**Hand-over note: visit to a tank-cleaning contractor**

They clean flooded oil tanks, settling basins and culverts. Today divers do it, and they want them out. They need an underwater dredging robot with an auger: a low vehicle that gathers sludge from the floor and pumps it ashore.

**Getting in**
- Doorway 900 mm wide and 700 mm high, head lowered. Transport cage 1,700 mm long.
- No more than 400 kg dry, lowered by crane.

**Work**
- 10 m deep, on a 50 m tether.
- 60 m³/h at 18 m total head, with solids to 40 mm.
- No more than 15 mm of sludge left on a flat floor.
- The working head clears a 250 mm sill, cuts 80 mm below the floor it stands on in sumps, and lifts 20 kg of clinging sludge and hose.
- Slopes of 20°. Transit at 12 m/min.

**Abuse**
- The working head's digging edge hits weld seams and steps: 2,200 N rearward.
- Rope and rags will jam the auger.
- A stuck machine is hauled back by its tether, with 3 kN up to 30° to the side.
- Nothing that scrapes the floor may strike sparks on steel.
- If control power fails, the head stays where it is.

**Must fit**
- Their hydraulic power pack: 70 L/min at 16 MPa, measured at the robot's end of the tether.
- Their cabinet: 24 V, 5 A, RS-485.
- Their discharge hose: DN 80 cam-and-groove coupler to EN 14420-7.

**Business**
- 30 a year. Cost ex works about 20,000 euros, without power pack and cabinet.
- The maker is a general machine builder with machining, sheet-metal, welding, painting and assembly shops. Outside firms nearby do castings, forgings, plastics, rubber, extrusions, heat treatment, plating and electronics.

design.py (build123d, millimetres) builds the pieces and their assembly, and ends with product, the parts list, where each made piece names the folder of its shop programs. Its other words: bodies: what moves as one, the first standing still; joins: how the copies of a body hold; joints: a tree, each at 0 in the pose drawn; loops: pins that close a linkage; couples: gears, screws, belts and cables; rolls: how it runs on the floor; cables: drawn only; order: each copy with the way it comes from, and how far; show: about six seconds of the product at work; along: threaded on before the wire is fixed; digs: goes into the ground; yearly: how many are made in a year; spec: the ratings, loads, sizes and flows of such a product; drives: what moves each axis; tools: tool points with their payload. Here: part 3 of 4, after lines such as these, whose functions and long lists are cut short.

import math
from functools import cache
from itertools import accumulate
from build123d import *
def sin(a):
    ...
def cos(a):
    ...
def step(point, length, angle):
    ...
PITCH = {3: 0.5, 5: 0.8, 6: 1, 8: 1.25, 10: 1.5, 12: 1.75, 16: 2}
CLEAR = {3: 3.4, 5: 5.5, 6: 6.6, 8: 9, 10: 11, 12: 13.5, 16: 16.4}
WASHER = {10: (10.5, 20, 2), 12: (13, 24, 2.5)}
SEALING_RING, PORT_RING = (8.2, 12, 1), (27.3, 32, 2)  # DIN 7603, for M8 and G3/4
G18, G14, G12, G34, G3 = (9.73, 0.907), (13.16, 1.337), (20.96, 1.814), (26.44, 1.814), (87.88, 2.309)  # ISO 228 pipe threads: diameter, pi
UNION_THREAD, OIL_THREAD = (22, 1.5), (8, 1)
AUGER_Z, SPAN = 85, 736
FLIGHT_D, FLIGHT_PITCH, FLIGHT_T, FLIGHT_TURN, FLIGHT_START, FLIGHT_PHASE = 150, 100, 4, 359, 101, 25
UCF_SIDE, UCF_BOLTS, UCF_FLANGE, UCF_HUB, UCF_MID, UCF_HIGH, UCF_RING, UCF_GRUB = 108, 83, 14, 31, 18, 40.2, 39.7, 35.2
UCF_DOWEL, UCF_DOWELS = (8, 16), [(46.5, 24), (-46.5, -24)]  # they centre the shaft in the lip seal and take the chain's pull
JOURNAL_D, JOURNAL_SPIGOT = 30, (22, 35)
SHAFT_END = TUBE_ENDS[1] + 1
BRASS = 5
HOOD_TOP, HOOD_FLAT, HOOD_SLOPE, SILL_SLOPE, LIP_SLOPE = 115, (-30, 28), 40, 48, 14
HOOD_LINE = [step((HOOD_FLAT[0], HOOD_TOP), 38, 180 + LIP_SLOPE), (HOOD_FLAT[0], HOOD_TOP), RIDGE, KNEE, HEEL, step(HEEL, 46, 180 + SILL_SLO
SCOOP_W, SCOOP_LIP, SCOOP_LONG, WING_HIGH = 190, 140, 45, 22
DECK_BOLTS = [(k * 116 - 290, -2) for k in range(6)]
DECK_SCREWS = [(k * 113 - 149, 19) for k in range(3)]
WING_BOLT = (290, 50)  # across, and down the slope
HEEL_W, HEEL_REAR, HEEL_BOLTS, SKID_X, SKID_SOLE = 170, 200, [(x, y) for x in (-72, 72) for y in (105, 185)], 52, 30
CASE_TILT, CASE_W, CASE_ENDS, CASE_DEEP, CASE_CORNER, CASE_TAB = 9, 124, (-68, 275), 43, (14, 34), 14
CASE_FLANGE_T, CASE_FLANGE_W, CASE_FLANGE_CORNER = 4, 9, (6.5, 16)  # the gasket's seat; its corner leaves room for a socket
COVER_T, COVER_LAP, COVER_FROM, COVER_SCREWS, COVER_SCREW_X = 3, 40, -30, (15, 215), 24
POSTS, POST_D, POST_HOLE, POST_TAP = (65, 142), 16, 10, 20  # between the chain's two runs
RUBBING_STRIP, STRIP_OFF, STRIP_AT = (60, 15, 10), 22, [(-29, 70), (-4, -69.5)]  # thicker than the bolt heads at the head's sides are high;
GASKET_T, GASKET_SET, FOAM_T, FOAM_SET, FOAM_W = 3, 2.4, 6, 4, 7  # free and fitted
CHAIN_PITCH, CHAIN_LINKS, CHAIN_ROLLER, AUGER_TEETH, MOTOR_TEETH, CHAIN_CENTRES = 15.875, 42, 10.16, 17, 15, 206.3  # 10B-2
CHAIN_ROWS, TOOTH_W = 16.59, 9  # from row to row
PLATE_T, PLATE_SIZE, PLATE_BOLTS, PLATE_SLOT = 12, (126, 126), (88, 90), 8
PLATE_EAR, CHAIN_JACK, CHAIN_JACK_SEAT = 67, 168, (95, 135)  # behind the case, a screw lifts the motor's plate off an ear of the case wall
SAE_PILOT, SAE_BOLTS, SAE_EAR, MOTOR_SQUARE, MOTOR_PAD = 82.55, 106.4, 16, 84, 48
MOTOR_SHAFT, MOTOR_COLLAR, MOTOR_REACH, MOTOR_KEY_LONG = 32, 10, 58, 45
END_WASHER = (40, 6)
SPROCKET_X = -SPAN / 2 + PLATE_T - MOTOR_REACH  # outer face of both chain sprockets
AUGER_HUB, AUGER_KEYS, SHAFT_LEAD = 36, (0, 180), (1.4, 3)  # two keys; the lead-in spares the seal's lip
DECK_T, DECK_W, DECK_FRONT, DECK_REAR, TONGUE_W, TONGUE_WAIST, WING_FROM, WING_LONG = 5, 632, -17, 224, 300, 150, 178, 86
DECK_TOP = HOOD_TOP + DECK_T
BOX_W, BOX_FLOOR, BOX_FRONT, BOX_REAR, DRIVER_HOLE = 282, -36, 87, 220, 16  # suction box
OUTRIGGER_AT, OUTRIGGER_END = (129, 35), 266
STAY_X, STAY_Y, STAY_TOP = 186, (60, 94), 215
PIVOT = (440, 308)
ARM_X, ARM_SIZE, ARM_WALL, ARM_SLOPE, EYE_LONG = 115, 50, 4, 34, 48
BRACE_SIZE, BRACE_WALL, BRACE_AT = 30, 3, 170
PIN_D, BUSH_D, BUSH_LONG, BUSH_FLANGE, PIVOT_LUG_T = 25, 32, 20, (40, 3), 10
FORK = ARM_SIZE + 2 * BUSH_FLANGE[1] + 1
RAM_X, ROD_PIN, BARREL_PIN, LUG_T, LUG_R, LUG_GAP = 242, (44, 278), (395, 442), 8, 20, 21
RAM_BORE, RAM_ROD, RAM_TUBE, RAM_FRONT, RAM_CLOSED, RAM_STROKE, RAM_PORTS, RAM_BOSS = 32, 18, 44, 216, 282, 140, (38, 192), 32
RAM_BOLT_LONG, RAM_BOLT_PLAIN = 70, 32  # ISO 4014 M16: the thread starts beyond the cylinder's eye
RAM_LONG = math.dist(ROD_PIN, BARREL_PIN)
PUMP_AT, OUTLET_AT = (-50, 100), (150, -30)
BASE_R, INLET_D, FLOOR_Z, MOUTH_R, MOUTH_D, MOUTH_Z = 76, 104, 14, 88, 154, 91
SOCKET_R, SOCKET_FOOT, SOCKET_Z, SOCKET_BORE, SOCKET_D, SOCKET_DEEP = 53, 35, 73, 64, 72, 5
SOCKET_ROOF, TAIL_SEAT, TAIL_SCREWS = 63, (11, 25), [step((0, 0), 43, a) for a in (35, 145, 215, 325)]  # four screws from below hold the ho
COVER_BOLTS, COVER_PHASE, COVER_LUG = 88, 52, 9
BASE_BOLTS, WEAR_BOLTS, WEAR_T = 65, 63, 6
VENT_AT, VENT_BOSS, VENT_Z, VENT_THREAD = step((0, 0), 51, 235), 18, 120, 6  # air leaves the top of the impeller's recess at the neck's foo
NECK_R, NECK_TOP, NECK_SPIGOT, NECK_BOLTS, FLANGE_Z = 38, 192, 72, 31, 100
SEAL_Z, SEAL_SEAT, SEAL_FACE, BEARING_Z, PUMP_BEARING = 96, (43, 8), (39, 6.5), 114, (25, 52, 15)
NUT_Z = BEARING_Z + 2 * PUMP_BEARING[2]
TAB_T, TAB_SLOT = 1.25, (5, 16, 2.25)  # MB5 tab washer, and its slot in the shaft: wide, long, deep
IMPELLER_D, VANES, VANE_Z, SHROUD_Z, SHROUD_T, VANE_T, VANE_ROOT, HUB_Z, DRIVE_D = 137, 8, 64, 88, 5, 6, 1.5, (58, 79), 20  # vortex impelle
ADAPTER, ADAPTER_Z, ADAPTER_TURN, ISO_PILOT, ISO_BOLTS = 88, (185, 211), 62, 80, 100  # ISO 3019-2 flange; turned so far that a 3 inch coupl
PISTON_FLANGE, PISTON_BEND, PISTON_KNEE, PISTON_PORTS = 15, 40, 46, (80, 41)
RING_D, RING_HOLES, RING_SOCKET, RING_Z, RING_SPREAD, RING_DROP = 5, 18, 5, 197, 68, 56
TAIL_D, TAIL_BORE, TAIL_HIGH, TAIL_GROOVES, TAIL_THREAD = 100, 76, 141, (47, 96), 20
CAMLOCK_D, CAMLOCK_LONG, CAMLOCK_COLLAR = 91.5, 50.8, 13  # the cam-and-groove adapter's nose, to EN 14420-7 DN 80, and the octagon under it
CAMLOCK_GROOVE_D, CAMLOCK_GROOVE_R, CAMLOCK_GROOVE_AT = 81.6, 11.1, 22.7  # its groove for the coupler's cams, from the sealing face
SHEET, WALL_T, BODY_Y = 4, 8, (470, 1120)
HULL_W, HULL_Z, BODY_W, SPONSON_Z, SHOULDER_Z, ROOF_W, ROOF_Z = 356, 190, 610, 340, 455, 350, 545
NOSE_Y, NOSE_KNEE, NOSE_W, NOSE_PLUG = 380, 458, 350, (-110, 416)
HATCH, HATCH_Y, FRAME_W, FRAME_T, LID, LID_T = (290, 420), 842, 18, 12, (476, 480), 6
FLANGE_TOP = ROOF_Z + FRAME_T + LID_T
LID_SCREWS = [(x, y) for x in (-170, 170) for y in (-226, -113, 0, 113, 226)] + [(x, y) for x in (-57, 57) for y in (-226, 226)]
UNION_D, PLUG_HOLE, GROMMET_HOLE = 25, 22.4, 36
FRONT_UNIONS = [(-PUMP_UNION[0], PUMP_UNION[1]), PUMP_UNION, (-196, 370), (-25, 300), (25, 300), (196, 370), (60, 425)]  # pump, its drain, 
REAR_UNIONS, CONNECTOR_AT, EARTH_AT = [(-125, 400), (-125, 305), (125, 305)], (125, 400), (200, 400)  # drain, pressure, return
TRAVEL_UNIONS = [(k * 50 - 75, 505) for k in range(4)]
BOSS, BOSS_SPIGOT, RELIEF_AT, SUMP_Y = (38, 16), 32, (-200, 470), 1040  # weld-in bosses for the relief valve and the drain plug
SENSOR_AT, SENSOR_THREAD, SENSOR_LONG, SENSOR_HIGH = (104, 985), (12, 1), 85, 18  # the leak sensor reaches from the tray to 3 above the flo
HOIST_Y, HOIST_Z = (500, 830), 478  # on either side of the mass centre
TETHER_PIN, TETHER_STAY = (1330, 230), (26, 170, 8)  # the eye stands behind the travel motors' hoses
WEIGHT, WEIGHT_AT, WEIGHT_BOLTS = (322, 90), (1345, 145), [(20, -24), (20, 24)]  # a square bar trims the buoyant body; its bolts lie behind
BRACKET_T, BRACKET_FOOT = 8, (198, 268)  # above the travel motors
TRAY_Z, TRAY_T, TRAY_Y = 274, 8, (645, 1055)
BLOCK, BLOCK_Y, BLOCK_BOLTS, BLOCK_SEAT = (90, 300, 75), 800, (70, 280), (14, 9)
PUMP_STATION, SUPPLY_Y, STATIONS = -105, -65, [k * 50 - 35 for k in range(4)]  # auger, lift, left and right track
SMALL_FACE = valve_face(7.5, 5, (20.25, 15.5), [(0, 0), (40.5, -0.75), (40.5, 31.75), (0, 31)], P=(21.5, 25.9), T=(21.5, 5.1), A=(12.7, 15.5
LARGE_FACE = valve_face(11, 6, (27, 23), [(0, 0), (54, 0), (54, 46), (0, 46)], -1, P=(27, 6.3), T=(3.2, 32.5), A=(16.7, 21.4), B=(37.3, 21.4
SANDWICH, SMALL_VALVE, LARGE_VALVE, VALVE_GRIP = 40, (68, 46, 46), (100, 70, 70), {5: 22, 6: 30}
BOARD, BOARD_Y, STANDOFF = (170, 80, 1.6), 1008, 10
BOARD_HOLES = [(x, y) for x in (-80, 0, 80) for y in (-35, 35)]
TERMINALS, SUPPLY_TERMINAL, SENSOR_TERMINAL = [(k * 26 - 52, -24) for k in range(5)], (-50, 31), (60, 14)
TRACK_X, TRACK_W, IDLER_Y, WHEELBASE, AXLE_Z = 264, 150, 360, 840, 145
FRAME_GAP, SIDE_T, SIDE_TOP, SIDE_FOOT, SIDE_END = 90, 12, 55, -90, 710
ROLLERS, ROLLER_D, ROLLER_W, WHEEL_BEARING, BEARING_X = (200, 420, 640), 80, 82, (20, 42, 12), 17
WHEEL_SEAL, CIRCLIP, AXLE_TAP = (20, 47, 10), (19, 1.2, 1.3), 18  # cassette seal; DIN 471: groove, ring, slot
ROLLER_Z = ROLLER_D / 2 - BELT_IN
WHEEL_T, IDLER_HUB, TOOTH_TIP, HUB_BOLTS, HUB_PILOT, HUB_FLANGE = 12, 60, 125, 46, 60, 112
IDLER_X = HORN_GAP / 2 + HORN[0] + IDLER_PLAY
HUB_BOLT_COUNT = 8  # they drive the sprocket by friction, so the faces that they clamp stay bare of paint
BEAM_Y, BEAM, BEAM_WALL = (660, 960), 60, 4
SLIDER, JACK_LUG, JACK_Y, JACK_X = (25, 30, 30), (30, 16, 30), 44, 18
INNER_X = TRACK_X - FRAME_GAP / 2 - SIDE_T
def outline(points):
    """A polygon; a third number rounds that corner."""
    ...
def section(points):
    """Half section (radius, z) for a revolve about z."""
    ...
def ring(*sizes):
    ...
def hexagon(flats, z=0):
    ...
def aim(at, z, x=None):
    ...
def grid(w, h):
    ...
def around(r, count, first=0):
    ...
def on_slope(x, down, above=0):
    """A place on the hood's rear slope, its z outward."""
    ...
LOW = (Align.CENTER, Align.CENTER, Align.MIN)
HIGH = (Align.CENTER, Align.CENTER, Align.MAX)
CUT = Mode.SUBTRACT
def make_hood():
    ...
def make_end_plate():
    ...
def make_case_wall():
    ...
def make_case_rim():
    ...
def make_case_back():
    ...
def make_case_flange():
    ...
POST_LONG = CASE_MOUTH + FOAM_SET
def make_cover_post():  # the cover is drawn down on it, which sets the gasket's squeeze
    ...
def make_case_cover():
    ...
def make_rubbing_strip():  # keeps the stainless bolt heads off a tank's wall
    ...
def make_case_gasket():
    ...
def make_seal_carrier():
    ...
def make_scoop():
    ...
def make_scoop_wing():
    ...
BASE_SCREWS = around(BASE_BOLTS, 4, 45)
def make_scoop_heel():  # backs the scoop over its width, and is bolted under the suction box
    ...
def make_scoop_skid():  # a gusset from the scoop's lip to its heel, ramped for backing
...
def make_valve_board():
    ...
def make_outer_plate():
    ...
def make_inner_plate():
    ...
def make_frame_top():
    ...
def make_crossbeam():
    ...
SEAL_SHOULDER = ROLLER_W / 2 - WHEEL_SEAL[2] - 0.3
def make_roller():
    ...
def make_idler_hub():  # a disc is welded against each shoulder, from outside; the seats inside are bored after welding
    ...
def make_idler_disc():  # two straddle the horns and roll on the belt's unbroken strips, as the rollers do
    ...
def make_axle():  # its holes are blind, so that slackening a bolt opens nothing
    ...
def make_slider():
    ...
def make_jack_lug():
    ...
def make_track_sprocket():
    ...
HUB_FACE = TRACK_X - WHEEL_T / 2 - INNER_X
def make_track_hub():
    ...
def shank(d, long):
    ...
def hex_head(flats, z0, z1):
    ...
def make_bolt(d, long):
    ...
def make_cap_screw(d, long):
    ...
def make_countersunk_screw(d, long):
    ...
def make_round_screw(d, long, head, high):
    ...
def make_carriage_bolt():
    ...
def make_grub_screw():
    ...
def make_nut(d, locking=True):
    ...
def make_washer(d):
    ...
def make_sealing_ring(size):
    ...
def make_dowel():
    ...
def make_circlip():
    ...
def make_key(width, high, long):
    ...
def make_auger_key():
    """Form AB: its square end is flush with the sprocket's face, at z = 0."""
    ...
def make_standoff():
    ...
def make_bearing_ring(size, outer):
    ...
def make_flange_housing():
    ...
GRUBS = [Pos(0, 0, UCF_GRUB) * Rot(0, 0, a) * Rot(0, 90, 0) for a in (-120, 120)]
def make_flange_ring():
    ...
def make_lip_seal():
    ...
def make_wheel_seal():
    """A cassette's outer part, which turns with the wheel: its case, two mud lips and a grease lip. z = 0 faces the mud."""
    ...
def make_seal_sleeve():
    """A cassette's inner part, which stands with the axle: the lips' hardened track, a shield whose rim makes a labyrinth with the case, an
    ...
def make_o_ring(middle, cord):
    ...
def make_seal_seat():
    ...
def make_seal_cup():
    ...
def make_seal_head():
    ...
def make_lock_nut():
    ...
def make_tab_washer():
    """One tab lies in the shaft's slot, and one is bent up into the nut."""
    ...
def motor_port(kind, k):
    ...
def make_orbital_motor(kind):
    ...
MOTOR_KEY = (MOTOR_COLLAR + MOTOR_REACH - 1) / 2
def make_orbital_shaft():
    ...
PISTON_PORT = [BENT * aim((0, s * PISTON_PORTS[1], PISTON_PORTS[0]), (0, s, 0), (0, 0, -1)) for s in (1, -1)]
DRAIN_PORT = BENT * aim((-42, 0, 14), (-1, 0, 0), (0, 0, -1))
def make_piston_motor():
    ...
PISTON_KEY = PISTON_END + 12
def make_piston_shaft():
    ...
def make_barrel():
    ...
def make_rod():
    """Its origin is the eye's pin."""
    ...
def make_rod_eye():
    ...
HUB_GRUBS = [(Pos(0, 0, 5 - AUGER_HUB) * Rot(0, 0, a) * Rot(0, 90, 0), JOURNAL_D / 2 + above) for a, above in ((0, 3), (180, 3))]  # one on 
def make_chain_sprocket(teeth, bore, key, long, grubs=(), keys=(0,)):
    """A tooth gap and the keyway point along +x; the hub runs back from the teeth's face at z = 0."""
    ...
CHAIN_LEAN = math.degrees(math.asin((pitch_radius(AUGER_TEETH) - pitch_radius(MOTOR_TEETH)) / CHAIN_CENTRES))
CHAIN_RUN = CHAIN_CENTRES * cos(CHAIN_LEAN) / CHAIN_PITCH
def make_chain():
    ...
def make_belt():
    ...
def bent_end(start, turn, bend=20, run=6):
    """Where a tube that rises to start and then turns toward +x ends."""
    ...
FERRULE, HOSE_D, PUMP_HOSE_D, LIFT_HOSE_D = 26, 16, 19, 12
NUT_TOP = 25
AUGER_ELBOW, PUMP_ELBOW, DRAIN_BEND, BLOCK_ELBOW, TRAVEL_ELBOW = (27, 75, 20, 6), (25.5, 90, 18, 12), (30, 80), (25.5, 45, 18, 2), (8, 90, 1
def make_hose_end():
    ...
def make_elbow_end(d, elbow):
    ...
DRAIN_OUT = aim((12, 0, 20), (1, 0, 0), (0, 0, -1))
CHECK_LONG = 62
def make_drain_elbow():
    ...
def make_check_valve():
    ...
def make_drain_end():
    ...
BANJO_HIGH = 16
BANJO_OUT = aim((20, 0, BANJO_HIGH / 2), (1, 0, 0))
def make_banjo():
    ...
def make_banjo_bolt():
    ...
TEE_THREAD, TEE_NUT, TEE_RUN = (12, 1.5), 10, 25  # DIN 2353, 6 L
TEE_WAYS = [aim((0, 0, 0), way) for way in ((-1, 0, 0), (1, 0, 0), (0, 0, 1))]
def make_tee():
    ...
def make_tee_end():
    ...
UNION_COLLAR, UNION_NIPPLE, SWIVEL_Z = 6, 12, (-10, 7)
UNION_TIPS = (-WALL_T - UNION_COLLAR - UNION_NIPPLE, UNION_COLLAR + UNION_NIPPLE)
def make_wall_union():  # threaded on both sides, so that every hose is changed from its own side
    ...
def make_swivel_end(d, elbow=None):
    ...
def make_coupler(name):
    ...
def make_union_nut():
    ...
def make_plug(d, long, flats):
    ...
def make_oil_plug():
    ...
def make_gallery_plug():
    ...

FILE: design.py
def make_air_valve():
    """A ball in it lies off its seat until water flows."""
    with BuildPart() as valve:
        revolve(shank(G18[0], VENT_THREAD), Axis.Z)
        add(hex_head(13, 0, 7))
        revolve(ring(0, 11, 6, 12, 1), Axis.Z)
        Hole(2.5)
    return valve.part


PORT_STUD = 16  # DIN 908, G3/4


def make_port_boss():
    with BuildPart() as boss:
        revolve(ring(G34[0], BOSS[0], 0, BOSS[1]), Axis.Z)
        revolve(ring(G34[0], BOSS_SPIGOT, -SHEET, 0), Axis.Z)
    return boss.part


def make_drain_plug():
    with BuildPart() as plug:
        revolve(shank(G34[0], PORT_STUD), Axis.Z)
        revolve(ring(0, PORT_RING[1], 0, 4), Axis.Z)
        extrude(hexagon(12, 4), -7.5, mode=CUT)
    return plug.part


def make_relief_valve():
    with BuildPart() as valve:
        revolve(shank(G34[0], PORT_STUD), Axis.Z)
        add(hex_head(36, 0, 12))
        revolve(section([(0, 12), (17, 12), (17, 36, 2), (3, 36), (3, 42), (8, 42), (8, 48, 1), (0, 48)]), Axis.Z)  # the knob lifts its poppet by hand
        with Locations((0, 0, -PORT_STUD)):
            Hole(9.5, PORT_STUD + 10)
        with PolarLocations(17, 4), Locations((0, 0, 22)):
            Cylinder(6, 12, rotation=(0, 90, 0), mode=CUT)  # outlets
    return valve.part


def make_leak_sensor():
    with BuildPart() as sensor:
        add(hex_head(17, 0, 8))
        revolve(shank(SENSOR_THREAD[0], TRAY_T + 2), Axis.Z)
        revolve(section([(0, SENSOR_HIGH), (4, SENSOR_HIGH), (5, 8), (5, 5 - SENSOR_LONG), (0, -SENSOR_LONG)]), Axis.Z)
    return sensor.part


LEAD_D, SENSOR_LEAD_D, TERMINAL_BOX, GLAND_HIGH = 6, 4, (84, 20, 22), 14


def valve_body(size, face, grip=None):
    with BuildPart() as body:
        Box(*size, align=LOW)
        with Locations(*[face[k] for k in "PTAB"]):
            Hole(face["d"] / 2, 8 if grip else size[2])
        with Locations(*[(x, y, size[2]) for x, y in face["screws"]]):
            Hole(CLEAR[face["screw"]] / 2, size[2])
            if grip:
                Hole(face["screw"] - 0.4, size[2] - grip)
    return body.part


def make_valve(size, face, solenoids):
    long, wide, high = size
    with BuildPart() as valve:
        add(valve_body(size, face, VALVE_GRIP[face["screw"]]))
        with Locations(*[aim((s * long / 2, 0, high / 2), (s, 0, 0)) for s in solenoids]):
            Cylinder(0.46 * wide, wide + 8, align=LOW)
            Cylinder(0.3 * wide, wide + 20, align=LOW)
        with Locations((0, 0, high)):
            Box(*TERMINAL_BOX, align=LOW)
            Cylinder(7, TERMINAL_BOX[2] + GLAND_HIGH, align=LOW)
    return valve.part


def make_sandwich_valve(*ends):
    with BuildPart() as valve:
        add(valve_body((*SMALL_VALVE[:2], SANDWICH), SMALL_FACE))
        with Locations(*[aim((s * SMALL_VALVE[0] / 2, 0, SANDWICH / 2), (s, 0, 0)) for s in ends]):
            add(hex_head(24, 0, 16))
            Cylinder(6, 34, align=LOW)
    return valve.part


def make_grommet():
    r = GROMMET_HOLE / 2
    with BuildPart() as grommet:
        revolve(section([(r - 5, 2.5), (r + 1.5, 2.5, 1), (r + 1.5, 0), (r, 0), (r, -SHEET), (r + 1.5, -SHEET), (r + 1.5, -SHEET - 2.5, 1), (r - 5, -SHEET - 2.5)]), Axis.Z)
    return grommet.part


def make_connector():
    with BuildPart() as connector:
        add(hex_head(27, 0, 10))
        Cylinder(UNION_THREAD[0] / 2, 20, align=HIGH)
        Cylinder(11, 34, align=LOW)
        with Locations((0, 0, 34)):
            Hole(8, 14)
            with Locations((8, 0)):
                Box(3, 3, 28, mode=CUT)  # keyway for the plug
    return connector.part

def make_camlock():
    top = CAMLOCK_COLLAR + CAMLOCK_LONG
    with BuildPart() as adapter:
        with BuildSketch():
            RegularPolygon(49, 8, major_radius=False)
        extrude(amount=CAMLOCK_COLLAR)
        Cylinder(51.5, 2 * CAMLOCK_COLLAR, mode=Mode.INTERSECT)
        with BuildSketch(Plane.XZ):
            add(outline([(0, CAMLOCK_COLLAR), (CAMLOCK_D / 2, CAMLOCK_COLLAR), (CAMLOCK_D / 2, top, 3), (0, top)]))
            with Locations((CAMLOCK_GROOVE_D / 2 + CAMLOCK_GROOVE_R, top - CAMLOCK_GROOVE_AT)):
                Circle(CAMLOCK_GROOVE_R, mode=CUT)
        revolve(axis=Axis.Z)
        Hole(TAIL_BORE / 2)
        Hole(G3[0] / 2, TAIL_THREAD + 2)
    return adapter.part


def make_hose(way, d):
    with BuildPart() as hose:
        with BuildSketch(Plane(way @ 0, z_dir=way % 0).offset(-14)):
            Circle(d / 2)
            Circle(d / 4, mode=CUT)
        sweep(path=Wire([Edge.make_line(way @ 0 - (way % 0) * 14, way @ 0), *way.edges(), Edge.make_line(way @ 1, way @ 1 + (way % 1) * 14)]))
    return hose.part


def make_guard(way, d):
    """A plastic spiral wound on a hose of diameter d that follows way; its first turn grips the hose end's sleeve."""
    pitch, rails = 0.75 * (d + 5), [(0, -0.44), (0.7, -0.44), (1.6, 0), (0.7, 0.44), (0, 0.44)]
    count = int(way.length / pitch * 2) * 4
    side, rows = way.tangent_at(0).cross(Vector(0.1, 0.2, 1)), []
    for k in range(count + 1):
        run = (k - 5) / 8 * pitch
        at, bent = max(run, 0) / way.length, min(1, max(0, (k - 13) / 6))  # it runs straight until it has left the sleeve
        middle = (way @ 0 + (way % 0) * run) * (1 - bent) + (way @ at) * bent
        heading, r = way % (at * bent), d / 2 + 0.2 + 1.85 * min(1, max(0, (24 - k) / 6))
        side = (side - heading * side.dot(heading)).normalized()
        out = side * cos(45 * k) + heading.cross(side) * sin(45 * k)
        rows.append([middle + out * (r + rise) + heading * (along * pitch) for rise, along in rails])
    faces = []
    for k in range(0, count, 8):  # turn by turn
        edges = [Edge.make_spline(list(rail), parameters=list(range(len(rail)))) for rail in zip(*rows[k:k + 9])]
        faces += [Face.make_surface_from_curves(a, b) for a, b in zip(edges, edges[1:] + edges[:1])]
    return Solid(Shell(faces + [Face(Wire.make_polygon(row)) for row in (rows[0], rows[-1])]))


# ---- Where things stand
def side(x, way=1):
    """A side outline (y, z) stood at x; with way = -1 its z points to the left."""
    return aim((x, 0, 0), (way, 0, 0), (0, way, 0))


def wall(y, way):
    return lambda at: aim((at[0], y, at[1]), (0, way, 0), (1, 0, 0))


def up(place, z):
    return place * Pos(0, 0, z)


def flip(place):
    return place * Rot(180, 0, 0)


def facing(place, way):
    """The place, swivelled about its z until its x points most nearly that way."""
    z = place.z_axis.direction
    return aim(place.position, z, Vector(way) - z * z.dot(Vector(way)))


def spread(place, points, z=0):
    return [place * Pos(x, y, z) for x, y in points]


SIDES = (-1, 1)
HEAD = Pos(0, 0, AUGER_Z)
CASE = HEAD * Rot(CASE_TILT, 0, 0)
CASE_X = -SPAN / 2 - BRASS - CASE_DEEP
COVER_X = -SPAN / 2 - BRASS - POST_LONG
COVER_POSTS = [CASE * Pos(0, 0, v) * side(-SPAN / 2 - BRASS, -1) for v in POSTS]
RUBBING_STRIPS = [CASE * aim((COVER_X - COVER_T, 0, v), (-1, 0, 0), (0, 1, 0)) for v in (POSTS[0] - STRIP_OFF, POSTS[1] + STRIP_OFF)] + [HEAD * aim((SPAN / 2 + BRASS, *at), (1, 0, 0), (0, 1, 0)) for at in STRIP_AT]
CHAIN = CASE * aim((0, 0, 0), (-1, 0, 0), (0, 0, 1))
DRIVE = CHAIN * Rot(0, 0, 90 - CHAIN_LEAN)
MOTOR_X = PLATE_T - SPAN / 2
AUGER_MOTOR = CASE * Pos(0, 0, CHAIN_CENTRES) * side(MOTOR_X, -1)
AUGER_SHAFT = CHAIN * Pos(CHAIN_CENTRES, 0, -MOTOR_X) * Rot(0, 0, 90 - CHAIN_LEAN - (math.ceil(CHAIN_RUN) - CHAIN_RUN) * 360 / MOTOR_TEETH)
MOTOR_PLATE = CASE * Pos(0, 0, CHAIN_CENTRES) * side(-SPAN / 2)
FLANGES = [CASE * aim((s * SPAN / 2, 0, 0), (-s, 0, 0), (0, 1, 0)) for s in SIDES]
SEAL_CARRIER = up(CHAIN, SPAN / 2)
SCOOP = HEAD * Location((0, *HOOD_LINE[-1]), (SILL_SLOPE, 0, 0))
WING_WAY = {s: Vector(s * (SCOOP_LIP - SCOOP_W) / 2, -SCOOP_LONG).normalized() for s in SIDES}
WINGS = [SCOOP * aim((s * SCOOP_W / 2, 0, 0), WING_WAY[s].cross(Vector(0, 0, 1)), WING_WAY[s]) * Pos(0, 0, -s * BRASS / 2) for s in SIDES]
FLIGHTS = {s: [HEAD * aim((s * (FLIGHT_START + k * FLIGHT_PITCH), 0, 0), (s, 0, 0), (0, cos(FLIGHT_PHASE), -sin(FLIGHT_PHASE))) for k in range(2)] for s in SIDES}
HOOD_BOLTS = [HEAD * Pos(x, y, HOOD_TOP) for x, y in DECK_BOLTS] + [HEAD * on_slope(s * WING_BOLT[0], WING_BOLT[1]) for s in SIDES]
COVER_PLACES = [CASE * aim((-SPAN / 2 - BRASS - COVER_SCREW_X, s * (CASE_W / 2 + COVER_T + 0.3), v), (0, s, 0)) for s in SIDES for v in COVER_SCREWS]
STAYS = [HEAD * Pos(0, *STAY_BOLT) * side(s * (STAY_X + LUG_T), s) for s in SIDES]
ARMS = {s: Location((s * ARM_X, *PIVOT), (ARM_SLOPE, 0, 0)) for s in (-1, 0, 1)}
PINS = [Pos(0, *PIVOT) * side(s * (ARM_X + PIN_LONG / 2), -s) for s in SIDES]
LUG_X = [s * RAM_X + k * (LUG_GAP + LUG_T) / 2 for s in SIDES for k in (-s, s)]
RAM_BOLTS = [Pos(0, *pin) * side(s * (RAM_X + LUG_GAP / 2 + LUG_T), s) for pin in (BARREL_PIN, ROD_PIN) for s in SIDES]
RAM_WAY = (0, (ROD_PIN[0] - BARREL_PIN[0]) / RAM_LONG, (ROD_PIN[1] - BARREL_PIN[1]) / RAM_LONG)
BARRELS = [aim((s * RAM_X, *BARREL_PIN), RAM_WAY, (1, 0, 0)) for s in SIDES]
BANJOS = [barrel * aim((0, RAM_BOSS, z), (0, 1, 0), (-s * cos(turn), 0, sin(turn))) for barrel, s, turns in zip(BARRELS, SIDES, ((15, 30), (-5, 10))) for z, turn in zip(RAM_PORTS, turns)]
PUMP = Pos(*PUMP_AT, AUGER_Z + DECK_TOP)
TURNED = PUMP * Rot(0, 0, ADAPTER_TURN)
PISTON = up(TURNED, ADAPTER_Z[1])
OUTLET = PUMP * Pos(*OUTLET_AT, SOCKET_Z)
PUMP_SWIVELS = (15, 50)  # the elbows of feed and return lean rearward, so that their hoses keep an easy bend through the whole lift
PUMP_ENDS = [facing(PISTON * port, way) for port, way in zip(PISTON_PORT, [step((0, 0), sin(a), ADAPTER_TURN) + (-cos(a),) for a in PUMP_SWIVELS])]
DRAIN_AT = PISTON * DRAIN_PORT * Rot(0, 0, -22)
CHECK = DRAIN_AT * DRAIN_OUT
DRAIN_END = facing(up(CHECK, CHECK_LONG), (0, 1, 0))
AUGER_ENDS = [facing(AUGER_MOTOR * motor_port("auger", k), (lean, 1, 0)) for k, lean in enumerate((0.28, 0.45))]
LOW_TEE = aim((26, 81, 357), (-0.1, -0.12, 1), (0.64, 0.75, 0.154))
HIGH_TEE = facing(aim((78, 334, 512), (-0.3, 0, -1)), (1, 0, 0))
FRONT, REAR = wall(BODY_Y[0], -1), wall(BODY_Y[1], 1)
LID_AT = Pos(0, HATCH_Y, FLANGE_TOP + GASKET_SET)
TRAVEL_PLACES = [facing(REAR(at), (0, 0, 1)) for at in TRAVEL_UNIONS]
UNIONS = [*map(FRONT, FRONT_UNIONS), *map(REAR, REAR_UNIONS), *TRAVEL_PLACES]
INSIDE, OUTSIDE = [flip(up(p, UNION_TIPS[0])) for p in UNIONS], [up(p, UNION_TIPS[1]) for p in UNIONS]
LARGE_PLACES, OTHER_PLACES = INSIDE[:2] + INSIDE[8:10], INSIDE[2:8] + INSIDE[10:]
PLUG_AT = wall(NOSE_Y, -1)(NOSE_PLUG)
MANIFOLD = Pos(0, BLOCK_Y, TRAY_Z + TRAY_T + BLOCK[2])
SANDWICHES = spread(MANIFOLD, [(0, y) for y in STATIONS])
VALVES = [MANIFOLD * Pos(0, PUMP_STATION), *[up(p, SANDWICH) for p in SANDWICHES]]
WORK_PORTS = [MANIFOLD * p for p in BLOCK_WORK[1:]]
LARGE_PORTS = [facing(MANIFOLD * p, way) for p, way in zip(BLOCK_WORK[:1] + BLOCK_SUPPLY, ((0, -1, 2), (0, 1, 0), (0, 1, 0), (0, -1, 0.8)))]  # pump's feed, pressure, return, pump's return
BOARD_AT = Pos(0, BOARD_Y, TRAY_Z + TRAY_T + STANDOFF)
OIL_PORT = TURNED * OIL_PLUG
CASE_BOLTS = spread(flip(FLANGES[0]), grid(UCF_BOLTS, UCF_BOLTS), BRASS)
CHAIN_JACK_AT = CASE * aim((-SPAN / 2 - BRASS / 2, PLATE_EAR, CHAIN_JACK), (1, 0, 0), (0, 1, 0))
PORTS = [flip(Pos(0, SUMP_Y, HULL_Z)), REAR(RELIEF_AT)]
SENSOR = Pos(*SENSOR_AT, TRAY_Z + TRAY_T)
TRACKS = [Pos(s * TRACK_X, IDLER_Y, AXLE_Z) for s in SIDES]
IDLERS = [track * side(0) for track in TRACKS]
ROLLER_PLACES = [track * Pos(0, y, ROLLER_Z) * side(0) for track in TRACKS for y in ROLLERS]
WHEELS = IDLERS + ROLLER_PLACES
WHEEL_SEATS = [up(place, BEARING_X) for w in WHEELS for place in (flip(w), w)]
WHEEL_SEALS = [flip(up(p, SEAL_SHOULDER + WHEEL_SEAL[2] - BEARING_X)) for p in WHEEL_SEATS]
PLATE_FACE = FRAME_GAP / 2 + SIDE_T
JACKS = [track * Pos(k * PLATE_FACE, 0, 0) * Rot(0, 90 - 90 * k, 0) for track in TRACKS for k in SIDES]
JACK_LUGS = [j * Pos(0, JACK_Y + JACK_LUG[1] / 2, 0) for j in JACKS] + [CHAIN_JACK_AT]
JACK_AXES = [lug * aim((JACK_X, 0, 0), (0, 1, 0), (0, 0, 1)) for lug in JACK_LUGS]
JACK_TIPS = 4 * [JACK_Y + (JACK_LUG[1] - SLIDER[1]) / 2] + [CHAIN_JACK - CHAIN_JACK_SEAT[1]]  # from each lug's middle
TRAVEL = [Pos(0, IDLER_Y + WHEELBASE, AXLE_Z) * side(s * INNER_X, s) for s in SIDES]
TRAVEL_PORTS = [motor * motor_port("travel", k) for motor, ks in zip(TRAVEL, ((0, 1), (1, 0))) for k in ks]
EARS = [(-SAE_BOLTS / 2, 0), (SAE_BOLTS / 2, 0)]
SHAFT_ENDS = [*[up(p, PIN_LONG) for p in PINS], *[up(m, MOTOR_REACH) for m in (*TRAVEL, AUGER_SHAFT)], flip(up(PUMP, HUB_Z[0]))]
AUGER_WHEEL = up(DRIVE, -SPROCKET_X)
HEEL_PLACES = spread(flip(HEAD), [(x, -y) for x, y in HEEL_BOLTS], BRASS - BOX_FLOOR)


# ---- Hoses and leads
def mouth(place, z=0):
    """Where a hose enters a fitting's sleeve, which starts z along the place's axis."""
    return up(place, z + FERRULE - 6)


def route(start, points, end, lead=0):
    """A smooth line out of one fitting, through the points, into another; it stays straight for the lead."""
    if lead:
        return Wire([Edge.make_line(start.position, up(start, lead).position), route(up(start, lead), points, end)])
    points = [start.position, *map(Vector, points), end.position]
    lengths = [0, *accumulate((b - a).length for a, b in zip(points, points[1:]))]
    return Edge.make_spline(points, [start.z_axis.direction * 1.1, end.z_axis.direction * -1.1], parameters=lengths, scale=False)


def swivel(place):
    return mouth(place, SWIVEL_Z[1])


def tee_end(tee, way):
    return mouth(tee * way, TEE_RUN)


def banjo_end(k):
    return up(BANJOS[k] * BANJO_OUT, 18)


LEFT, RIGHT, BRANCH = TEE_WAYS
WORK, LARGE = [mouth(p, NUT_TOP) for p in WORK_PORTS], [mouth(p * bent_end(*BLOCK_ELBOW)) for p in LARGE_PORTS]
WALL = [swivel(p) for p in OUTSIDE]
# Compact hose, SAE 100R17, 21 MPa: laid with bends of 50 (DN6), 65 (DN10) and 90 (DN12) at the least
# The pump's feed and return, 340 and 360 long, are the high-flex grade, good for bends of 70; they hang in plain loops to the front wall, which keep 74 or more through the whole lift
# The auger's hoses, 570 long, and the lower cross hoses, 340 and 185, stay slack at both ends of the lift, also when pressure shortens them
# name: diameter, line, and the body that carries it from each fraction of its length on
HOSES = {
    "upper left": (LIFT_HOSE_D, route(tee_end(HIGH_TEE, LEFT), [(-37, 331, 526), (-116, 327, 500), (-149, 327, 479)], banjo_end(0)), {0: "chassis", 1: "left barrel"}),
    "upper right": (LIFT_HOSE_D, route(tee_end(HIGH_TEE, RIGHT), [(159, 342, 481)], banjo_end(2)), {0: "chassis", 1: "right barrel"}),
    "upper feed": (LIFT_HOSE_D, route(tee_end(HIGH_TEE, BRANCH), [(67, 329, 420), (121, 317, 380), (182, 354, 360)], WALL[5], 8), {0: "chassis"}),
    "lower left": (LIFT_HOSE_D, route(tee_end(LOW_TEE, LEFT), [(-38, 14, 345), (-86, 5, 355), (-138, 61, 383), (-158, 147, 386)], banjo_end(1)), {0: "head", 1: "left barrel"}),
    "lower right": (LIFT_HOSE_D, route(tee_end(LOW_TEE, RIGHT), [(115, 182, 379)], banjo_end(3)), {0: "head", 1: "right barrel"}),
    "lower feed": (LIFT_HOSE_D, route(tee_end(LOW_TEE, BRANCH), [(19, 116, 473), (35, 202, 485), (42, 295, 441)], WALL[6]), {0: "head", 0.7: "chassis"}),
    "pump feed": (PUMP_HOSE_D, route(mouth(PUMP_ENDS[0] * bent_end(*PUMP_ELBOW)), [(-108, 221, 395), (-151, 277, 360), (-195, 350, 391)], WALL[0]), {0: "head", 0.8: "chassis"}),
    "pump return": (PUMP_HOSE_D, route(mouth(PUMP_ENDS[1] * bent_end(*PUMP_ELBOW)), [(110, 193, 431), (164, 254, 397), (196, 339, 402)], WALL[1]), {0: "head", 0.85: "chassis"}),
    "pump drain": (HOSE_D, route(mouth(DRAIN_END * bent_end(*DRAIN_BEND)), [(-192, 167, 427), (-198, 206, 432), (-205, 344, 365)], WALL[2]), {0: "head", 0.8: "chassis"}),
    "auger A": (HOSE_D, route(mouth(AUGER_ENDS[0] * bent_end(*AUGER_ELBOW)), [(-210, 54, 397), (-188, 128, 378), (-66, 217, 280), (-13, 294, 274)], WALL[3]), {0: "head", 0.85: "chassis"}),
    "auger B": (HOSE_D, route(mouth(AUGER_ENDS[1] * bent_end(*AUGER_ELBOW)), [(-173, 58, 393), (-151, 95, 362), (-26, 170, 329), (59, 292, 303)], WALL[4]), {0: "head", 0.85: "chassis"}),
}
TRAVEL_ARCH = [(1189, 598), (1249, 611), (1310, 561), (1265, 394)]
for k, (union, port) in enumerate(zip(OUTSIDE[10:], TRAVEL_PORTS)):
    a, b = union.position.X, port.position.X
    HOSES[f"travel {k}"] = (HOSE_D, route(mouth(union * bent_end(*TRAVEL_ELBOW)), [(a + (b - a) * j / 4, *p) for j, p in enumerate(TRAVEL_ARCH)], mouth(port, NUT_TOP)), {0: "chassis"})
for k, (d, start, points, union) in enumerate([  # inside the body
        (PUMP_HOSE_D, LARGE[0], [(-145, 638, 392)], 0),
        (PUMP_HOSE_D, LARGE[3], [(145, 631, 364)], 1),
        (PUMP_HOSE_D, LARGE[1], [(-138, 905, 304)], 8),
        (PUMP_HOSE_D, LARGE[2], [(138, 905, 304)], 9),
        (HOSE_D, WORK[0], [(-152, 728, 325), (-154, 666, 304), (-65, 594, 288)], 3),
        (HOSE_D, WORK[1], [(152, 728, 325), (154, 666, 304), (65, 594, 288)], 4),
        (HOSE_D, WORK[2], [(-158, 773, 353), (-153, 705, 386), (0, 607, 409)], 6),
        (HOSE_D, WORK[3], [(173, 749, 352), (182, 683, 359)], 5),
        (HOSE_D, WORK[4], [(-147, 879, 360), (-148, 941, 470), (-106, 999, 499)], 10),  # the left track's valve, A and B, to the left motor
        (HOSE_D, WORK[5], [(155, 873, 376), (145, 902, 459), (68, 942, 494), (-4, 1008, 512)], 11),
        (HOSE_D, WORK[6], [(-153, 923, 372), (-157, 942, 432), (-96, 967, 480), (-5, 1002, 491)], 12),  # the right track's valve, A and B, to the right motor
        (HOSE_D, WORK[7], [(151, 927, 368), (159, 955, 422), (100, 1005, 485)], 13),
        (HOSE_D, swivel(INSIDE[2]), [(-231, 727, 365), (-200, 899, 373)], 7)]):
    HOSES[f"inner {k}"] = (d, route(start, points, swivel(INSIDE[union])), {0: "chassis"})
UPPER_FEED = HOSES.pop("upper feed")[1]
GUARDS = {"upper left": 0.95, "lower left": 0.93, "pump feed": 0.46, "pump return": 0.6, "lower feed": 0.36, "upper right": 0.8, "pump drain": 0.5, "auger A": 0.3, "auger B": 0.3}  # share of the hose's length at which its guard ends, or begins if it is wound from the wall
TERMINAL_TOP = BOARD[2] + 8
LEAD_WAYS = [[(-54, 954, 418), (-33, 837, 483), (-13, 750, 494)], [(-26, 965, 416), (-18, 879, 502), (-6, 802, 509)], [(-2, 960, 404), (-4, 925, 493), (3, 867, 509)],
             [(9, 952, 406), (-6, 917, 490), (-3, 880, 501)], [(47, 978, 438), (12, 929, 504)]]  # over the valves' tops
GLANDS = [up(valve, size[2] + TERMINAL_BOX[2] + GLAND_HIGH) for valve, size in zip(VALVES, [LARGE_VALVE] + 4 * [SMALL_VALVE])]
LEADS = [route(flip(up(REAR(CONNECTOR_AT), -20)), [(86, 1068, 382), (-18, 1046, 333)], BOARD_AT * Pos(*SUPPLY_TERMINAL, TERMINAL_TOP)),
         *[route(BOARD_AT * Pos(*at, TERMINAL_TOP), way, gland) for at, way, gland in zip(TERMINALS, LEAD_WAYS, GLANDS)]]
SENSOR_LEAD = route(BOARD_AT * Pos(*SENSOR_TERMINAL, TERMINAL_TOP), [(67, 1016, 323), (97, 991, 323)], up(SENSOR, SENSOR_HIGH))


def cable(d, line, carriers, finish="black rubber"):
    count = max(2, round(line.length / min(45, 4 * d)))
    stations = [(carriers[max(f for f in carriers if f <= k / count)], k / count) for k in range(count + 1)]
    return {"d": d, "finish": finish, "through": [[body, [round(v, 1) for v in line @ f], [round(v, 3) for v in line % f]] for body, f in stations]}


def guard_on(name, from_wall=False):
    d, line, _ = HOSES[name]
    return make_guard(line.reversed().trim(0, 1 - GUARDS[name]) if from_wall else line.trim(0, GUARDS[name]), d)


def each(piece, places):
    return [place * piece for place in places]


if __name__ == "__main__":
    nut_10, nut_12 = make_nut(10), make_nut(12)
    assembly = Compound(children=[
        Pos(0, BODY_MID, 0) * make_hull(),  # Hull-1
        Pos(0, BODY_MID, 0) * make_shell(),  # Shell-1
        wall(BODY_Y[0] + WALL_T, -1)((0, 0)) * make_front_wall(),  # Front wall-1
        wall(BODY_Y[1], -1)((0, 0)) * make_rear_wall(),  # Rear wall-1
        Pos() * make_nose(),  # Nose-1
        *each(make_nose_cheek(), [side(s * (NOSE_W - SHEET) / 2) for s in SIDES]),  # Nose cheek
        *each(make_pivot_lug(), [Pos(0, *PIVOT) * side(s * ARM_X + k * (FORK + PIVOT_LUG_T) / 2) for s in SIDES for k in (-s, s)]),  # Pivot lug
        *each(make_barrel_lug(), [Pos(0, *BARREL_PIN) * side(x) for x in LUG_X]),  # Barrel lug
        *each(make_hoist_lug(), [Pos(0, y, HOIST_Z) * side(s * (BODY_W + LUG_T) / 2) for s in SIDES for y in HOIST_Y]),  # Hoist lug
        Pos(0, *TETHER_PIN) * side(0, -1) * make_tether_lug(),  # Tether lug-1
        *each(make_tether_stay(), [aim((s * PIVOT_LUG_T / 2, BODY_Y[1], TETHER_PIN[1]), (0, 0, s), (s, 0, 0)) for s in SIDES]),  # Tether stay
        *each(make_weight_bracket(), [Pos(0, *WEIGHT_AT) * side(x) for x in (-WEIGHT[0] / 2 - BRACKET_T, WEIGHT[0] / 2)]),  # Weight bracket
        Pos(0, *WEIGHT_AT) * make_counterweight(),  # Counterweight-1
        *each(make_bolt(12, 30), [Pos(0, *WEIGHT_AT) * up(p, BRACKET_T) for p in WEIGHT_HOLES]),  # Weight bolt
        *each(make_port_boss(), PORTS),  # Port boss
        *each(make_sealing_ring(PORT_RING), [up(p, BOSS[1]) for p in PORTS]),  # Port ring
        up(PORTS[0], BOSS[1] + PORT_RING[2]) * make_drain_plug(),  # Drain plug-1
        up(PORTS[1], BOSS[1] + PORT_RING[2]) * make_relief_valve(),  # Relief valve-1
        SENSOR * make_leak_sensor(),  # Leak sensor-1
        Pos(0, HATCH_Y, ROOF_Z) * make_hatch_frame(),  # Hatch frame-1
        Pos(0, HATCH_Y, ROOF_Z + FRAME_T) * make_hatch_flange(),  # Hatch flange-1
        up(LID_AT, -(GASKET_SET + GASKET_T) / 2) * make_lid_gasket(),  # Lid gasket-1
        LID_AT * make_lid(),  # Lid-1
        *each(make_countersunk_screw(6, 16), spread(LID_AT, LID_SCREWS, LID_T) + spread(PUMP, around(WEAR_BOLTS, 4), FLOOR_Z + WEAR_T)),  # Countersunk screw
        Pos(0, 0, TRAY_Z) * make_tray(),  # Tray-1
        MANIFOLD * make_manifold(),  # Manifold-1
        *each(make_sealing_ring(SEALING_RING), [OIL_PORT, *[up(p, POST_LONG + COVER_T) for p in COVER_POSTS]]),  # Sealing ring M8
        *each(make_cap_screw(8, 80), spread(MANIFOLD, grid(*BLOCK_BOLTS), -BLOCK_SEAT[1])),  # Manifold screw
        VALVES[0] * make_valve(LARGE_VALVE, LARGE_FACE, (1,)),  # Pump valve-1
        *each(make_cap_screw(6, 40), spread(VALVES[0], LARGE_FACE["screws"], VALVE_GRIP[6])),  # Pump valve screw
        *each(make_valve(SMALL_VALVE, SMALL_FACE, SIDES), VALVES[1:2] + VALVES[3:]),  # Motor valve
        VALVES[2] * make_valve(SMALL_VALVE, SMALL_FACE, SIDES),  # Lift valve-1
        *each(make_gallery_plug(), [MANIFOLD * p for p in BLOCK_ENDS]),  # Gallery plug
        *each(make_hose_end(), WORK_PORTS + TRAVEL_PORTS),  # Hose end
        *each(make_elbow_end(PUMP_HOSE_D, BLOCK_ELBOW), LARGE_PORTS),  # Large hose end
        SANDWICHES[0] * make_sandwich_valve(*SIDES),  # Cross-port relief-1
        SANDWICHES[1] * make_sandwich_valve(*SIDES),  # Holding valve-1
        *each(make_sandwich_valve(1), SANDWICHES[2:]),  # Compensator
        *each(make_cap_screw(5, 70), [p for v in VALVES[1:] for p in spread(v, SMALL_FACE["screws"], VALVE_GRIP[5])]),  # Valve screw
        *each(make_standoff(), spread(BOARD_AT, BOARD_HOLES, -STANDOFF)),  # Standoff
        BOARD_AT * make_valve_board(),  # Valve board-1
        *each(make_round_screw(3, 6, 5.6, 2.4), spread(BOARD_AT, BOARD_HOLES, BOARD[2])),  # Board screw
        *each(make_wall_union(), UNIONS),  # Wall union
        *each(make_swivel_end(PUMP_HOSE_D), LARGE_PLACES + OUTSIDE[:2]),  # Large swivel end
        *each(make_swivel_end(HOSE_D), OTHER_PLACES + OUTSIDE[2:5]),  # Swivel end
        *each(make_swivel_end(LIFT_HOSE_D), OUTSIDE[5:7]),  # Small swivel end
        *each(make_swivel_end(HOSE_D, TRAVEL_ELBOW), OUTSIDE[10:]),  # Swivel elbow
        OUTSIDE[7] * make_coupler("Drain"),  # Drain coupler-1
        OUTSIDE[8] * make_coupler("Pressure"),  # Pressure coupler-1
        OUTSIDE[9] * make_coupler("Return"),  # Return coupler-1
        REAR(CONNECTOR_AT) * make_connector(),  # Connector-1
        wall(NOSE_Y, -1)(FRONT_UNIONS[-1]) * make_grommet(),  # Grommet-1
        PLUG_AT * make_plug(UNION_THREAD[0], 14, 19),  # Blanking plug-1
        *each(make_union_nut(), [flip(up(REAR(CONNECTOR_AT), -WALL_T)), flip(up(PLUG_AT, -SHEET))]),  # Union nut
        *each(make_crossbeam(), [Pos(0, y, HULL_Z - BEAM / 2) for y in BEAM_Y]),  # Crossbeam
        *each(make_inner_plate(), [t * side(-s * (FRAME_GAP + SIDE_T) / 2) for t, s in zip(TRACKS, SIDES)]),  # Inner plate
        *each(make_outer_plate(), [t * side(s * (FRAME_GAP + SIDE_T) / 2) for t, s in zip(TRACKS, SIDES)]),  # Outer plate
        *each(make_frame_top(), [up(t, SIDE_TOP - 17) for t in TRACKS]),  # Frame top
        *each(make_jack_lug(), JACK_LUGS),  # Jack lug
        *each(make_slider(), [j * Pos(SLIDER[0] / 2, 0, 0) for j in JACKS]),  # Slider
        *each(make_bolt(10, 70), [up(p, 70 - tip) for p, tip in zip(JACK_AXES, JACK_TIPS)]),  # Jack screw
        *each(make_nut(10, False), [up(p, JACK_LUG[1] / 2) for p in JACK_AXES]),  # Jam nut
        *each(make_bolt(10, 50), [j * side(SLIDER[0]) for j in JACKS]),  # Idler bolt
        *each(make_idler_hub(), IDLERS),  # Idler hub
        *each(make_idler_disc(), [up(p, IDLER_X) for w in IDLERS for p in (flip(w), w)]),  # Idler disc
        *each(make_roller(), ROLLER_PLACES),  # Roller
        *each(make_axle(), WHEELS),  # Axle
        *each(make_bearing_ring(WHEEL_BEARING, False), WHEEL_SEATS),  # Wheel bearing inner
        *each(make_bearing_ring(WHEEL_BEARING, True), WHEEL_SEATS),  # Wheel bearing outer
        *each(make_circlip(), [up(p, WHEEL_BEARING[2] + 0.05) for p in WHEEL_SEATS]),  # Circlip
        *each(make_wheel_seal(), WHEEL_SEALS),  # Wheel seal
        *each(make_seal_sleeve(), WHEEL_SEALS),  # Seal sleeve
        *each(make_bolt(10, 25), [up(p, PLATE_FACE) for w in ROLLER_PLACES for p in (flip(w), w)] + [p for m in TRAVEL for p in spread(m, around(HUB_BOLTS, HUB_BOLT_COUNT), HUB_FACE + WHEEL_T)]),  # Track bolt
        *each(make_orbital_motor("travel"), TRAVEL),  # Travel motor
        *each(make_orbital_shaft(), TRAVEL),  # Travel motor shaft
        *each(make_cap_screw(12, 45), [p for m in TRAVEL for p in spread(flip(m), EARS, SAE_EAR)]),  # Travel motor screw

        *each(nut_12, [p for m in TRAVEL for p in spread(m, EARS, SIDE_T)] + [flip(up(p, -LUG_T)) for p in STAYS]),  # Lock nut M12
        *each(make_key(10, 8, MOTOR_KEY_LONG), [m * Pos(MOTOR_SHAFT / 2 - 5, 0, MOTOR_KEY) for m in (*TRAVEL, AUGER_SHAFT)]),  # Motor key
        *each(make_track_hub(), TRAVEL),  # Track hub
        *each(make_track_sprocket(), [up(m, HUB_FACE + WHEEL_T / 2) for m in TRAVEL]),  # Track sprocket
        *each(make_end_washer(), SHAFT_ENDS),  # End washer
        *each(make_countersunk_screw(8, 20), [up(p, END_WASHER[1]) for p in SHAFT_ENDS]),  # End screw
        *each(make_belt(), IDLERS),  # Track belt
        *each(make_pivot_pin(), PINS),  # Pivot pin
        *each(make_pivot_bush(), [ARMS[s] * side(k * (ARM_SIZE / 2 + BUSH_FLANGE[1]), -k) for s in SIDES for k in SIDES]),  # Pivot bush
        *each(make_arm_eye(), [ARMS[s] * side(0) for s in SIDES]),  # Arm eye
        *each(make_arm(), [ARMS[s] for s in SIDES]),  # Arm
        ARMS[0] * Pos(0, -BRACE_AT, 0) * make_arm_brace(),  # Arm brace-1
        HEAD * make_deck(),  # Deck-1
        *each(make_suction_side(), [HEAD * side(x) for x in (-BOX_W / 2 - DECK_T, BOX_W / 2)]),  # Suction side
        *each(make_outrigger(), [HEAD * Pos(s * (OUTRIGGER_END - OUTRIGGER_LONG / 2), *OUTRIGGER_AT) for s in SIDES]),  # Outrigger
        HEAD * make_suction_back(),  # Suction back-1
        *each(make_rod_lug(), [HEAD * side(x) for x in LUG_X]),  # Rod lug
        *each(make_stay_lug(), [HEAD * side(s * (STAY_X + LUG_T / 2)) for s in SIDES]),  # Stay lug
        *each(make_bolt(12, 25), STAYS),  # Stay bolt
        HEAD * make_hood(),  # Hood-1
        HEAD * side(SPAN / 2) * make_end_plate(),  # End plate-1
        CASE * side(-SPAN / 2 - BRASS) * make_case_wall(),  # Case wall-1
        CASE * side(CASE_X) * make_case_rim(),  # Case rim-1
        CASE * aim((CASE_X, CASE_W / 2, 0), (0, -1, 0), (1, 0, 0)) * make_case_back(),  # Case back-1
        CASE * side(CASE_X - CASE_FLANGE_T) * make_case_flange(),  # Case flange-1
        *each(make_cover_post(), COVER_POSTS),  # Cover post
        CASE * side(COVER_X) * make_case_gasket(),  # Case gasket-1
        CASE * side(COVER_X - COVER_T) * make_case_cover(),  # Case cover-1
        *each(make_rubbing_strip(), RUBBING_STRIPS),  # Rubbing strip
        *each(make_bolt(8, 20), [up(p, POST_LONG + COVER_T + SEALING_RING[2]) for p in COVER_POSTS]),  # Cover bolt
        *each(make_round_screw(5, 10, 9.5, 2.75), COVER_PLACES),  # Cover screw
        SEAL_CARRIER * make_seal_carrier(),  # Seal carrier-1
        up(SEAL_CARRIER, 0.3) * make_lip_seal(),  # Lip seal-1
        SCOOP * make_scoop(),  # Scoop-1
        *each(make_scoop_wing(), WINGS),  # Scoop wing
        HEAD * Pos(0, 0, BOX_FLOOR - BRASS) * make_scoop_heel(),  # Scoop heel-1
        *each(make_scoop_skid(), [HEAD * side(s * SKID_X) for s in SIDES]),  # Scoop skid
        *each(make_bolt(8, 25), HEEL_PLACES),  # Heel bolt
        *each(make_nut(8), [flip(up(p, -BRASS - DECK_T)) for p in HEEL_PLACES]),  # Heel nut
        *each(make_round_screw(6, 16, 10.5, 3.3), [flip(HEAD * Pos(x, y, HOOD_TOP - BRASS)) for x, y in DECK_SCREWS]),  # Deck screw
        *each(make_bolt(8, 25), [flip(up(p, -BRASS)) for p in HOOD_BOLTS]),  # Hood bolt
        flip(up(REAR(EARTH_AT), -WALL_T)) * make_bolt(8, 25),  # Earth stud-1
        *each(make_nut(8), [up(p, DECK_T) for p in HOOD_BOLTS] + [REAR(EARTH_AT)]),  # Lock nut M8
        *each(make_flange_housing(), FLANGES),  # Flange bearing
        *each(make_flange_ring(), FLANGES),  # Flange bearing ring
        *each(make_dowel(), spread(FLANGES[0], UCF_DOWELS, -BRASS)),  # Bearing dowel
        *each(make_grub_screw(), [up(f * g, JOURNAL_D / 2 + 5.99) for f in FLANGES for g in GRUBS] + [up(AUGER_WHEEL * g, tip + 5.99) for g, tip in HUB_GRUBS]),  # Grub screw
        *each(make_bolt(10, 35), [up(p, WASHER[10][2]) for p in CASE_BOLTS] + spread(flip(FLANGES[1]), grid(UCF_BOLTS, UCF_BOLTS), BRASS)),  # Bearing bolt
        *each(make_carriage_bolt(), spread(flip(MOTOR_PLATE), grid(*PLATE_BOLTS), BRASS)),  # Plate screw
        *each(make_washer(10), spread(MOTOR_PLATE, grid(*PLATE_BOLTS), PLATE_T) + CASE_BOLTS),  # Washer M10
        *each(nut_10, [p for f in FLANGES for p in spread(f, grid(UCF_BOLTS, UCF_BOLTS), UCF_FLANGE)] + spread(MOTOR_PLATE, grid(*PLATE_BOLTS), PLATE_T + WASHER[10][2])),  # Lock nut M10
        HEAD * side(0) * make_auger_tube(),  # Auger tube-1
        DRIVE * make_auger_shaft(),  # Auger shaft-1
        HEAD * side(SHAFT_END) * make_end_journal(),  # End journal-1
        HEAD * side(SHAFT_END + JOURNAL_SEAT_Z) * make_cap_screw(10, 90),  # Journal screw-1
        *each(make_left_flight(), FLIGHTS[-1]),  # Left flight
        *each(make_right_flight(), FLIGHTS[1]),  # Right flight
        *each(make_auger_key(), [AUGER_WHEEL * Rot(0, 0, a) * Pos(JOURNAL_D / 2 - 4, 0, 0) for a in AUGER_KEYS]),  # Auger key
        AUGER_WHEEL * make_chain_sprocket(AUGER_TEETH, JOURNAL_D, 8, AUGER_HUB, HUB_GRUBS, AUGER_KEYS),  # Auger sprocket-1
        up(AUGER_SHAFT, MOTOR_REACH) * make_chain_sprocket(MOTOR_TEETH, MOTOR_SHAFT, 10, MOTOR_REACH - MOTOR_COLLAR),  # Motor sprocket-1
        up(CHAIN, -SPROCKET_X - (CHAIN_ROWS + TOOTH_W) / 2) * make_chain(),  # Chain-1
        MOTOR_PLATE * make_motor_plate(),  # Motor plate-1
        AUGER_MOTOR * make_orbital_motor("auger"),  # Auger motor-1
        AUGER_SHAFT * make_orbital_shaft(),  # Auger motor shaft-1
        *each(make_washer(12), spread(flip(AUGER_MOTOR), EARS, SAE_EAR)),  # Washer M12
        *each(make_cap_screw(12, 30), spread(flip(AUGER_MOTOR), EARS, SAE_EAR + WASHER[12][2])),  # Auger motor screw
        *each(make_elbow_end(HOSE_D, AUGER_ELBOW), AUGER_ENDS),  # Auger hose end
        PUMP * make_volute(),  # Volute-1
        OUTLET * make_hose_tail(),  # Hose tail-1
        up(OUTLET, -GLAND_DEEP / 2) * make_o_ring(SOCKET_D + SPIGOT_CORD, SPIGOT_CORD),  # Tail ring-1
        *each(make_cap_screw(6, 60), spread(flip(OUTLET), TAIL_SCREWS, SOCKET_Z - TAIL_SEAT[1])),  # Tail screw
        up(OUTLET, TAIL_HIGH) * make_camlock(),  # Camlock adapter-1
        up(PUMP, FLOOR_Z) * make_wear_plate(),  # Wear plate-1
        up(PUMP, -2 * DECK_T) * make_inlet_strainer(),  # Inlet strainer-1
        *each(make_cap_screw(8, 20), spread(flip(PUMP), BASE_SCREWS, 2 * DECK_T)),  # Base screw
        PUMP * make_bearing_housing(),  # Bearing housing-1
        PUMP * Pos(*VENT_AT, VENT_Z) * make_air_valve(),  # Air valve-1
        *each(make_cap_screw(8, 20), spread(PUMP, around(COVER_BOLTS, 6, COVER_PHASE), FLANGE_Z)),  # Housing screw
        up(PUMP, sum(O_GROOVE[1:]) / 2) * make_o_ring((O_GROOVE[0] + MOUTH_D) / 2, O_RING[1]),  # O-ring-1
        up(PUMP, NECK_RING_Z + GLAND_WIDE / 2) * make_o_ring(NECK_SPIGOT + GLAND_DEEP, SPIGOT_CORD),  # Neck ring-1
        up(PUMP, ADAPTER_Z[1] - GLAND_DEEP / 2) * make_o_ring(ISO_PILOT + SPIGOT_CORD, SPIGOT_CORD),  # Pilot ring-1
        up(OIL_PORT, SEALING_RING[2]) * make_oil_plug(),  # Oil plug-1
        PUMP * make_seal_cup(),  # Seal cup-1
        PUMP * make_seal_seat(),  # Seal seat-1
        PUMP * make_seal_head(),  # Seal head-1
        PUMP * make_pump_shaft(),  # Pump shaft-1
        *each(make_bearing_ring(PUMP_BEARING, False), [up(PUMP, BEARING_Z + k * PUMP_BEARING[2]) for k in range(2)]),  # Pump bearing inner
        *each(make_bearing_ring(PUMP_BEARING, True), [up(PUMP, BEARING_Z + k * PUMP_BEARING[2]) for k in range(2)]),  # Pump bearing outer
        up(PUMP, NUT_Z) * make_tab_washer(),  # Tab washer-1
        up(PUMP, NUT_Z + TAB_T) * make_lock_nut(),  # Bearing nut-1
        PUMP * make_bearing_sleeve(),  # Bearing sleeve-1
        *each(make_key(6, 6, 18), [PUMP * Pos(DRIVE_D / 2 - 3.5, 0, z) for z in (*SHAFT_KEYS, ADAPTER_Z[1] + PISTON_KEY)]),  # Pump key
        PUMP * make_impeller(),  # Impeller-1
        PUMP * make_coupling(),  # Coupling-1
        TURNED * make_motor_adapter(),  # Motor adapter-1
        *each(make_cap_screw(6, 16), spread(PISTON, around(NECK_BOLTS, 4), -COUNTERBORE[1])),  # Adapter screw
        *each(make_lifting_ring(), [TURNED * Rot(0, 0, a) * Pos(-ADAPTER / 2, 0, RING_Z) for a in (0, 180)]),  # Lifting ring
        PISTON * make_piston_motor(),  # Pump motor-1
        up(PUMP, ADAPTER_Z[1]) * make_piston_shaft(),  # Pump motor shaft-1
        *each(make_cap_screw(8, 25), spread(PISTON, around(ISO_BOLTS / 2, 4, 45), PISTON_FLANGE)),  # Pump motor screw
        *each(make_elbow_end(PUMP_HOSE_D, PUMP_ELBOW), PUMP_ENDS),  # Pump hose end
        DRAIN_AT * make_drain_elbow(),  # Drain elbow-1
        CHECK * make_check_valve(),  # Check valve-1
        DRAIN_END * make_drain_end(),  # Drain hose end-1
        *each(make_barrel(), BARRELS),  # Cylinder barrel
        *each(make_rod(), [up(b, RAM_LONG) for b in BARRELS]),  # Cylinder rod
        *each(make_rod_eye(), [up(b, RAM_LONG) for b in BARRELS]),  # Rod eye
        *each(make_bolt(16, RAM_BOLT_LONG), RAM_BOLTS),  # Cylinder bolt
        *each(make_nut(16), [flip(up(p, -LUG_GAP - 2 * LUG_T)) for p in RAM_BOLTS]),  # Lock nut M16
        *each(make_banjo(), BANJOS),  # Banjo
        *each(make_banjo_bolt(), [up(p, BANJO_HIGH) for p in BANJOS]),  # Banjo bolt
        *each(make_tee(), [HIGH_TEE, LOW_TEE]),  # Hose tee
        *each(make_tee_end(), [tee * way for tee in (HIGH_TEE, LOW_TEE) for way in TEE_WAYS]),  # Lift hose end
        Pos() * make_hose(UPPER_FEED, LIFT_HOSE_D),  # Lift hose-1
        Pos() * guard_on("upper left"),  # Upper cross guard-1
        Pos() * guard_on("lower left"),  # Lower cross guard-1
        Pos() * guard_on("pump feed"),  # Feed guard-1
        Pos() * guard_on("pump feed", from_wall=True),  # Upper feed guard-1
        Pos() * guard_on("pump return"),  # Return guard-1
        Pos() * guard_on("lower feed"),  # Lift guard-1
        Pos() * guard_on("upper right"),  # Right cross guard-1
        Pos() * guard_on("pump drain"),  # Drain guard-1
        Pos() * guard_on("auger A"),  # Front auger guard-1
        Pos() * guard_on("auger B"),  # Rear auger guard-1
    ])


def made(name, material, finish, **more):
    return {name: {"folder": name.lower().replace(" ", "_"), "material": material, "finish": finish, **more}}


def thread(size, start, end, male=False):
    d, pitch = size if isinstance(size, tuple) else (size, PITCH[size])
    return {"male": male, "d": d, "pitch": pitch, "from": list(start), "to": list(end)}


def port(size, place, long, male=False):
    """A thread that runs from a place down its z."""
    return thread(size, [round(v, 2) for v in place.position], [round(v, 2) for v in up(place, -long).position], male)


def unit(name, finish, grams, *threads, material="steel"):
    return {"bought": name, "material": material, "finish": finish, "grams": grams, **({"threads": list(threads)} if threads else {})}


def stock(name):
    return {"bought": name, "finish": "stainless steel"}


def n(name, *numbers):
    return [f"{name}-{k}" for k in numbers or (1,)]


def upto(name, last, first=1):
    return n(name, *range(first, last + 1))


STAINLESS, BRASS_SHEET, YELLOW, BLUE = "stainless steel 304", "brass C260", "#f2d516 paint", "#1e9be0 paint"
ORBITAL = {kind: f"orbital hydraulic motor {size} cm3, SAE A, shaft 32, 16 MPa" for kind, size in (("auger", 160), ("travel", 315))}
PISTON_MOTOR = "bent-axis hydraulic piston motor 16 cm3, ISO 3019-2, 35 MPa"
RAM = "hydraulic cylinder 32/18 x 140, eye ends for 16 mm pins, 180 bar"
UCF = "four-bolt flange bearing of the 206 series, bore 30, sealed, for two M6 grub screws and two 8 mm dowels"
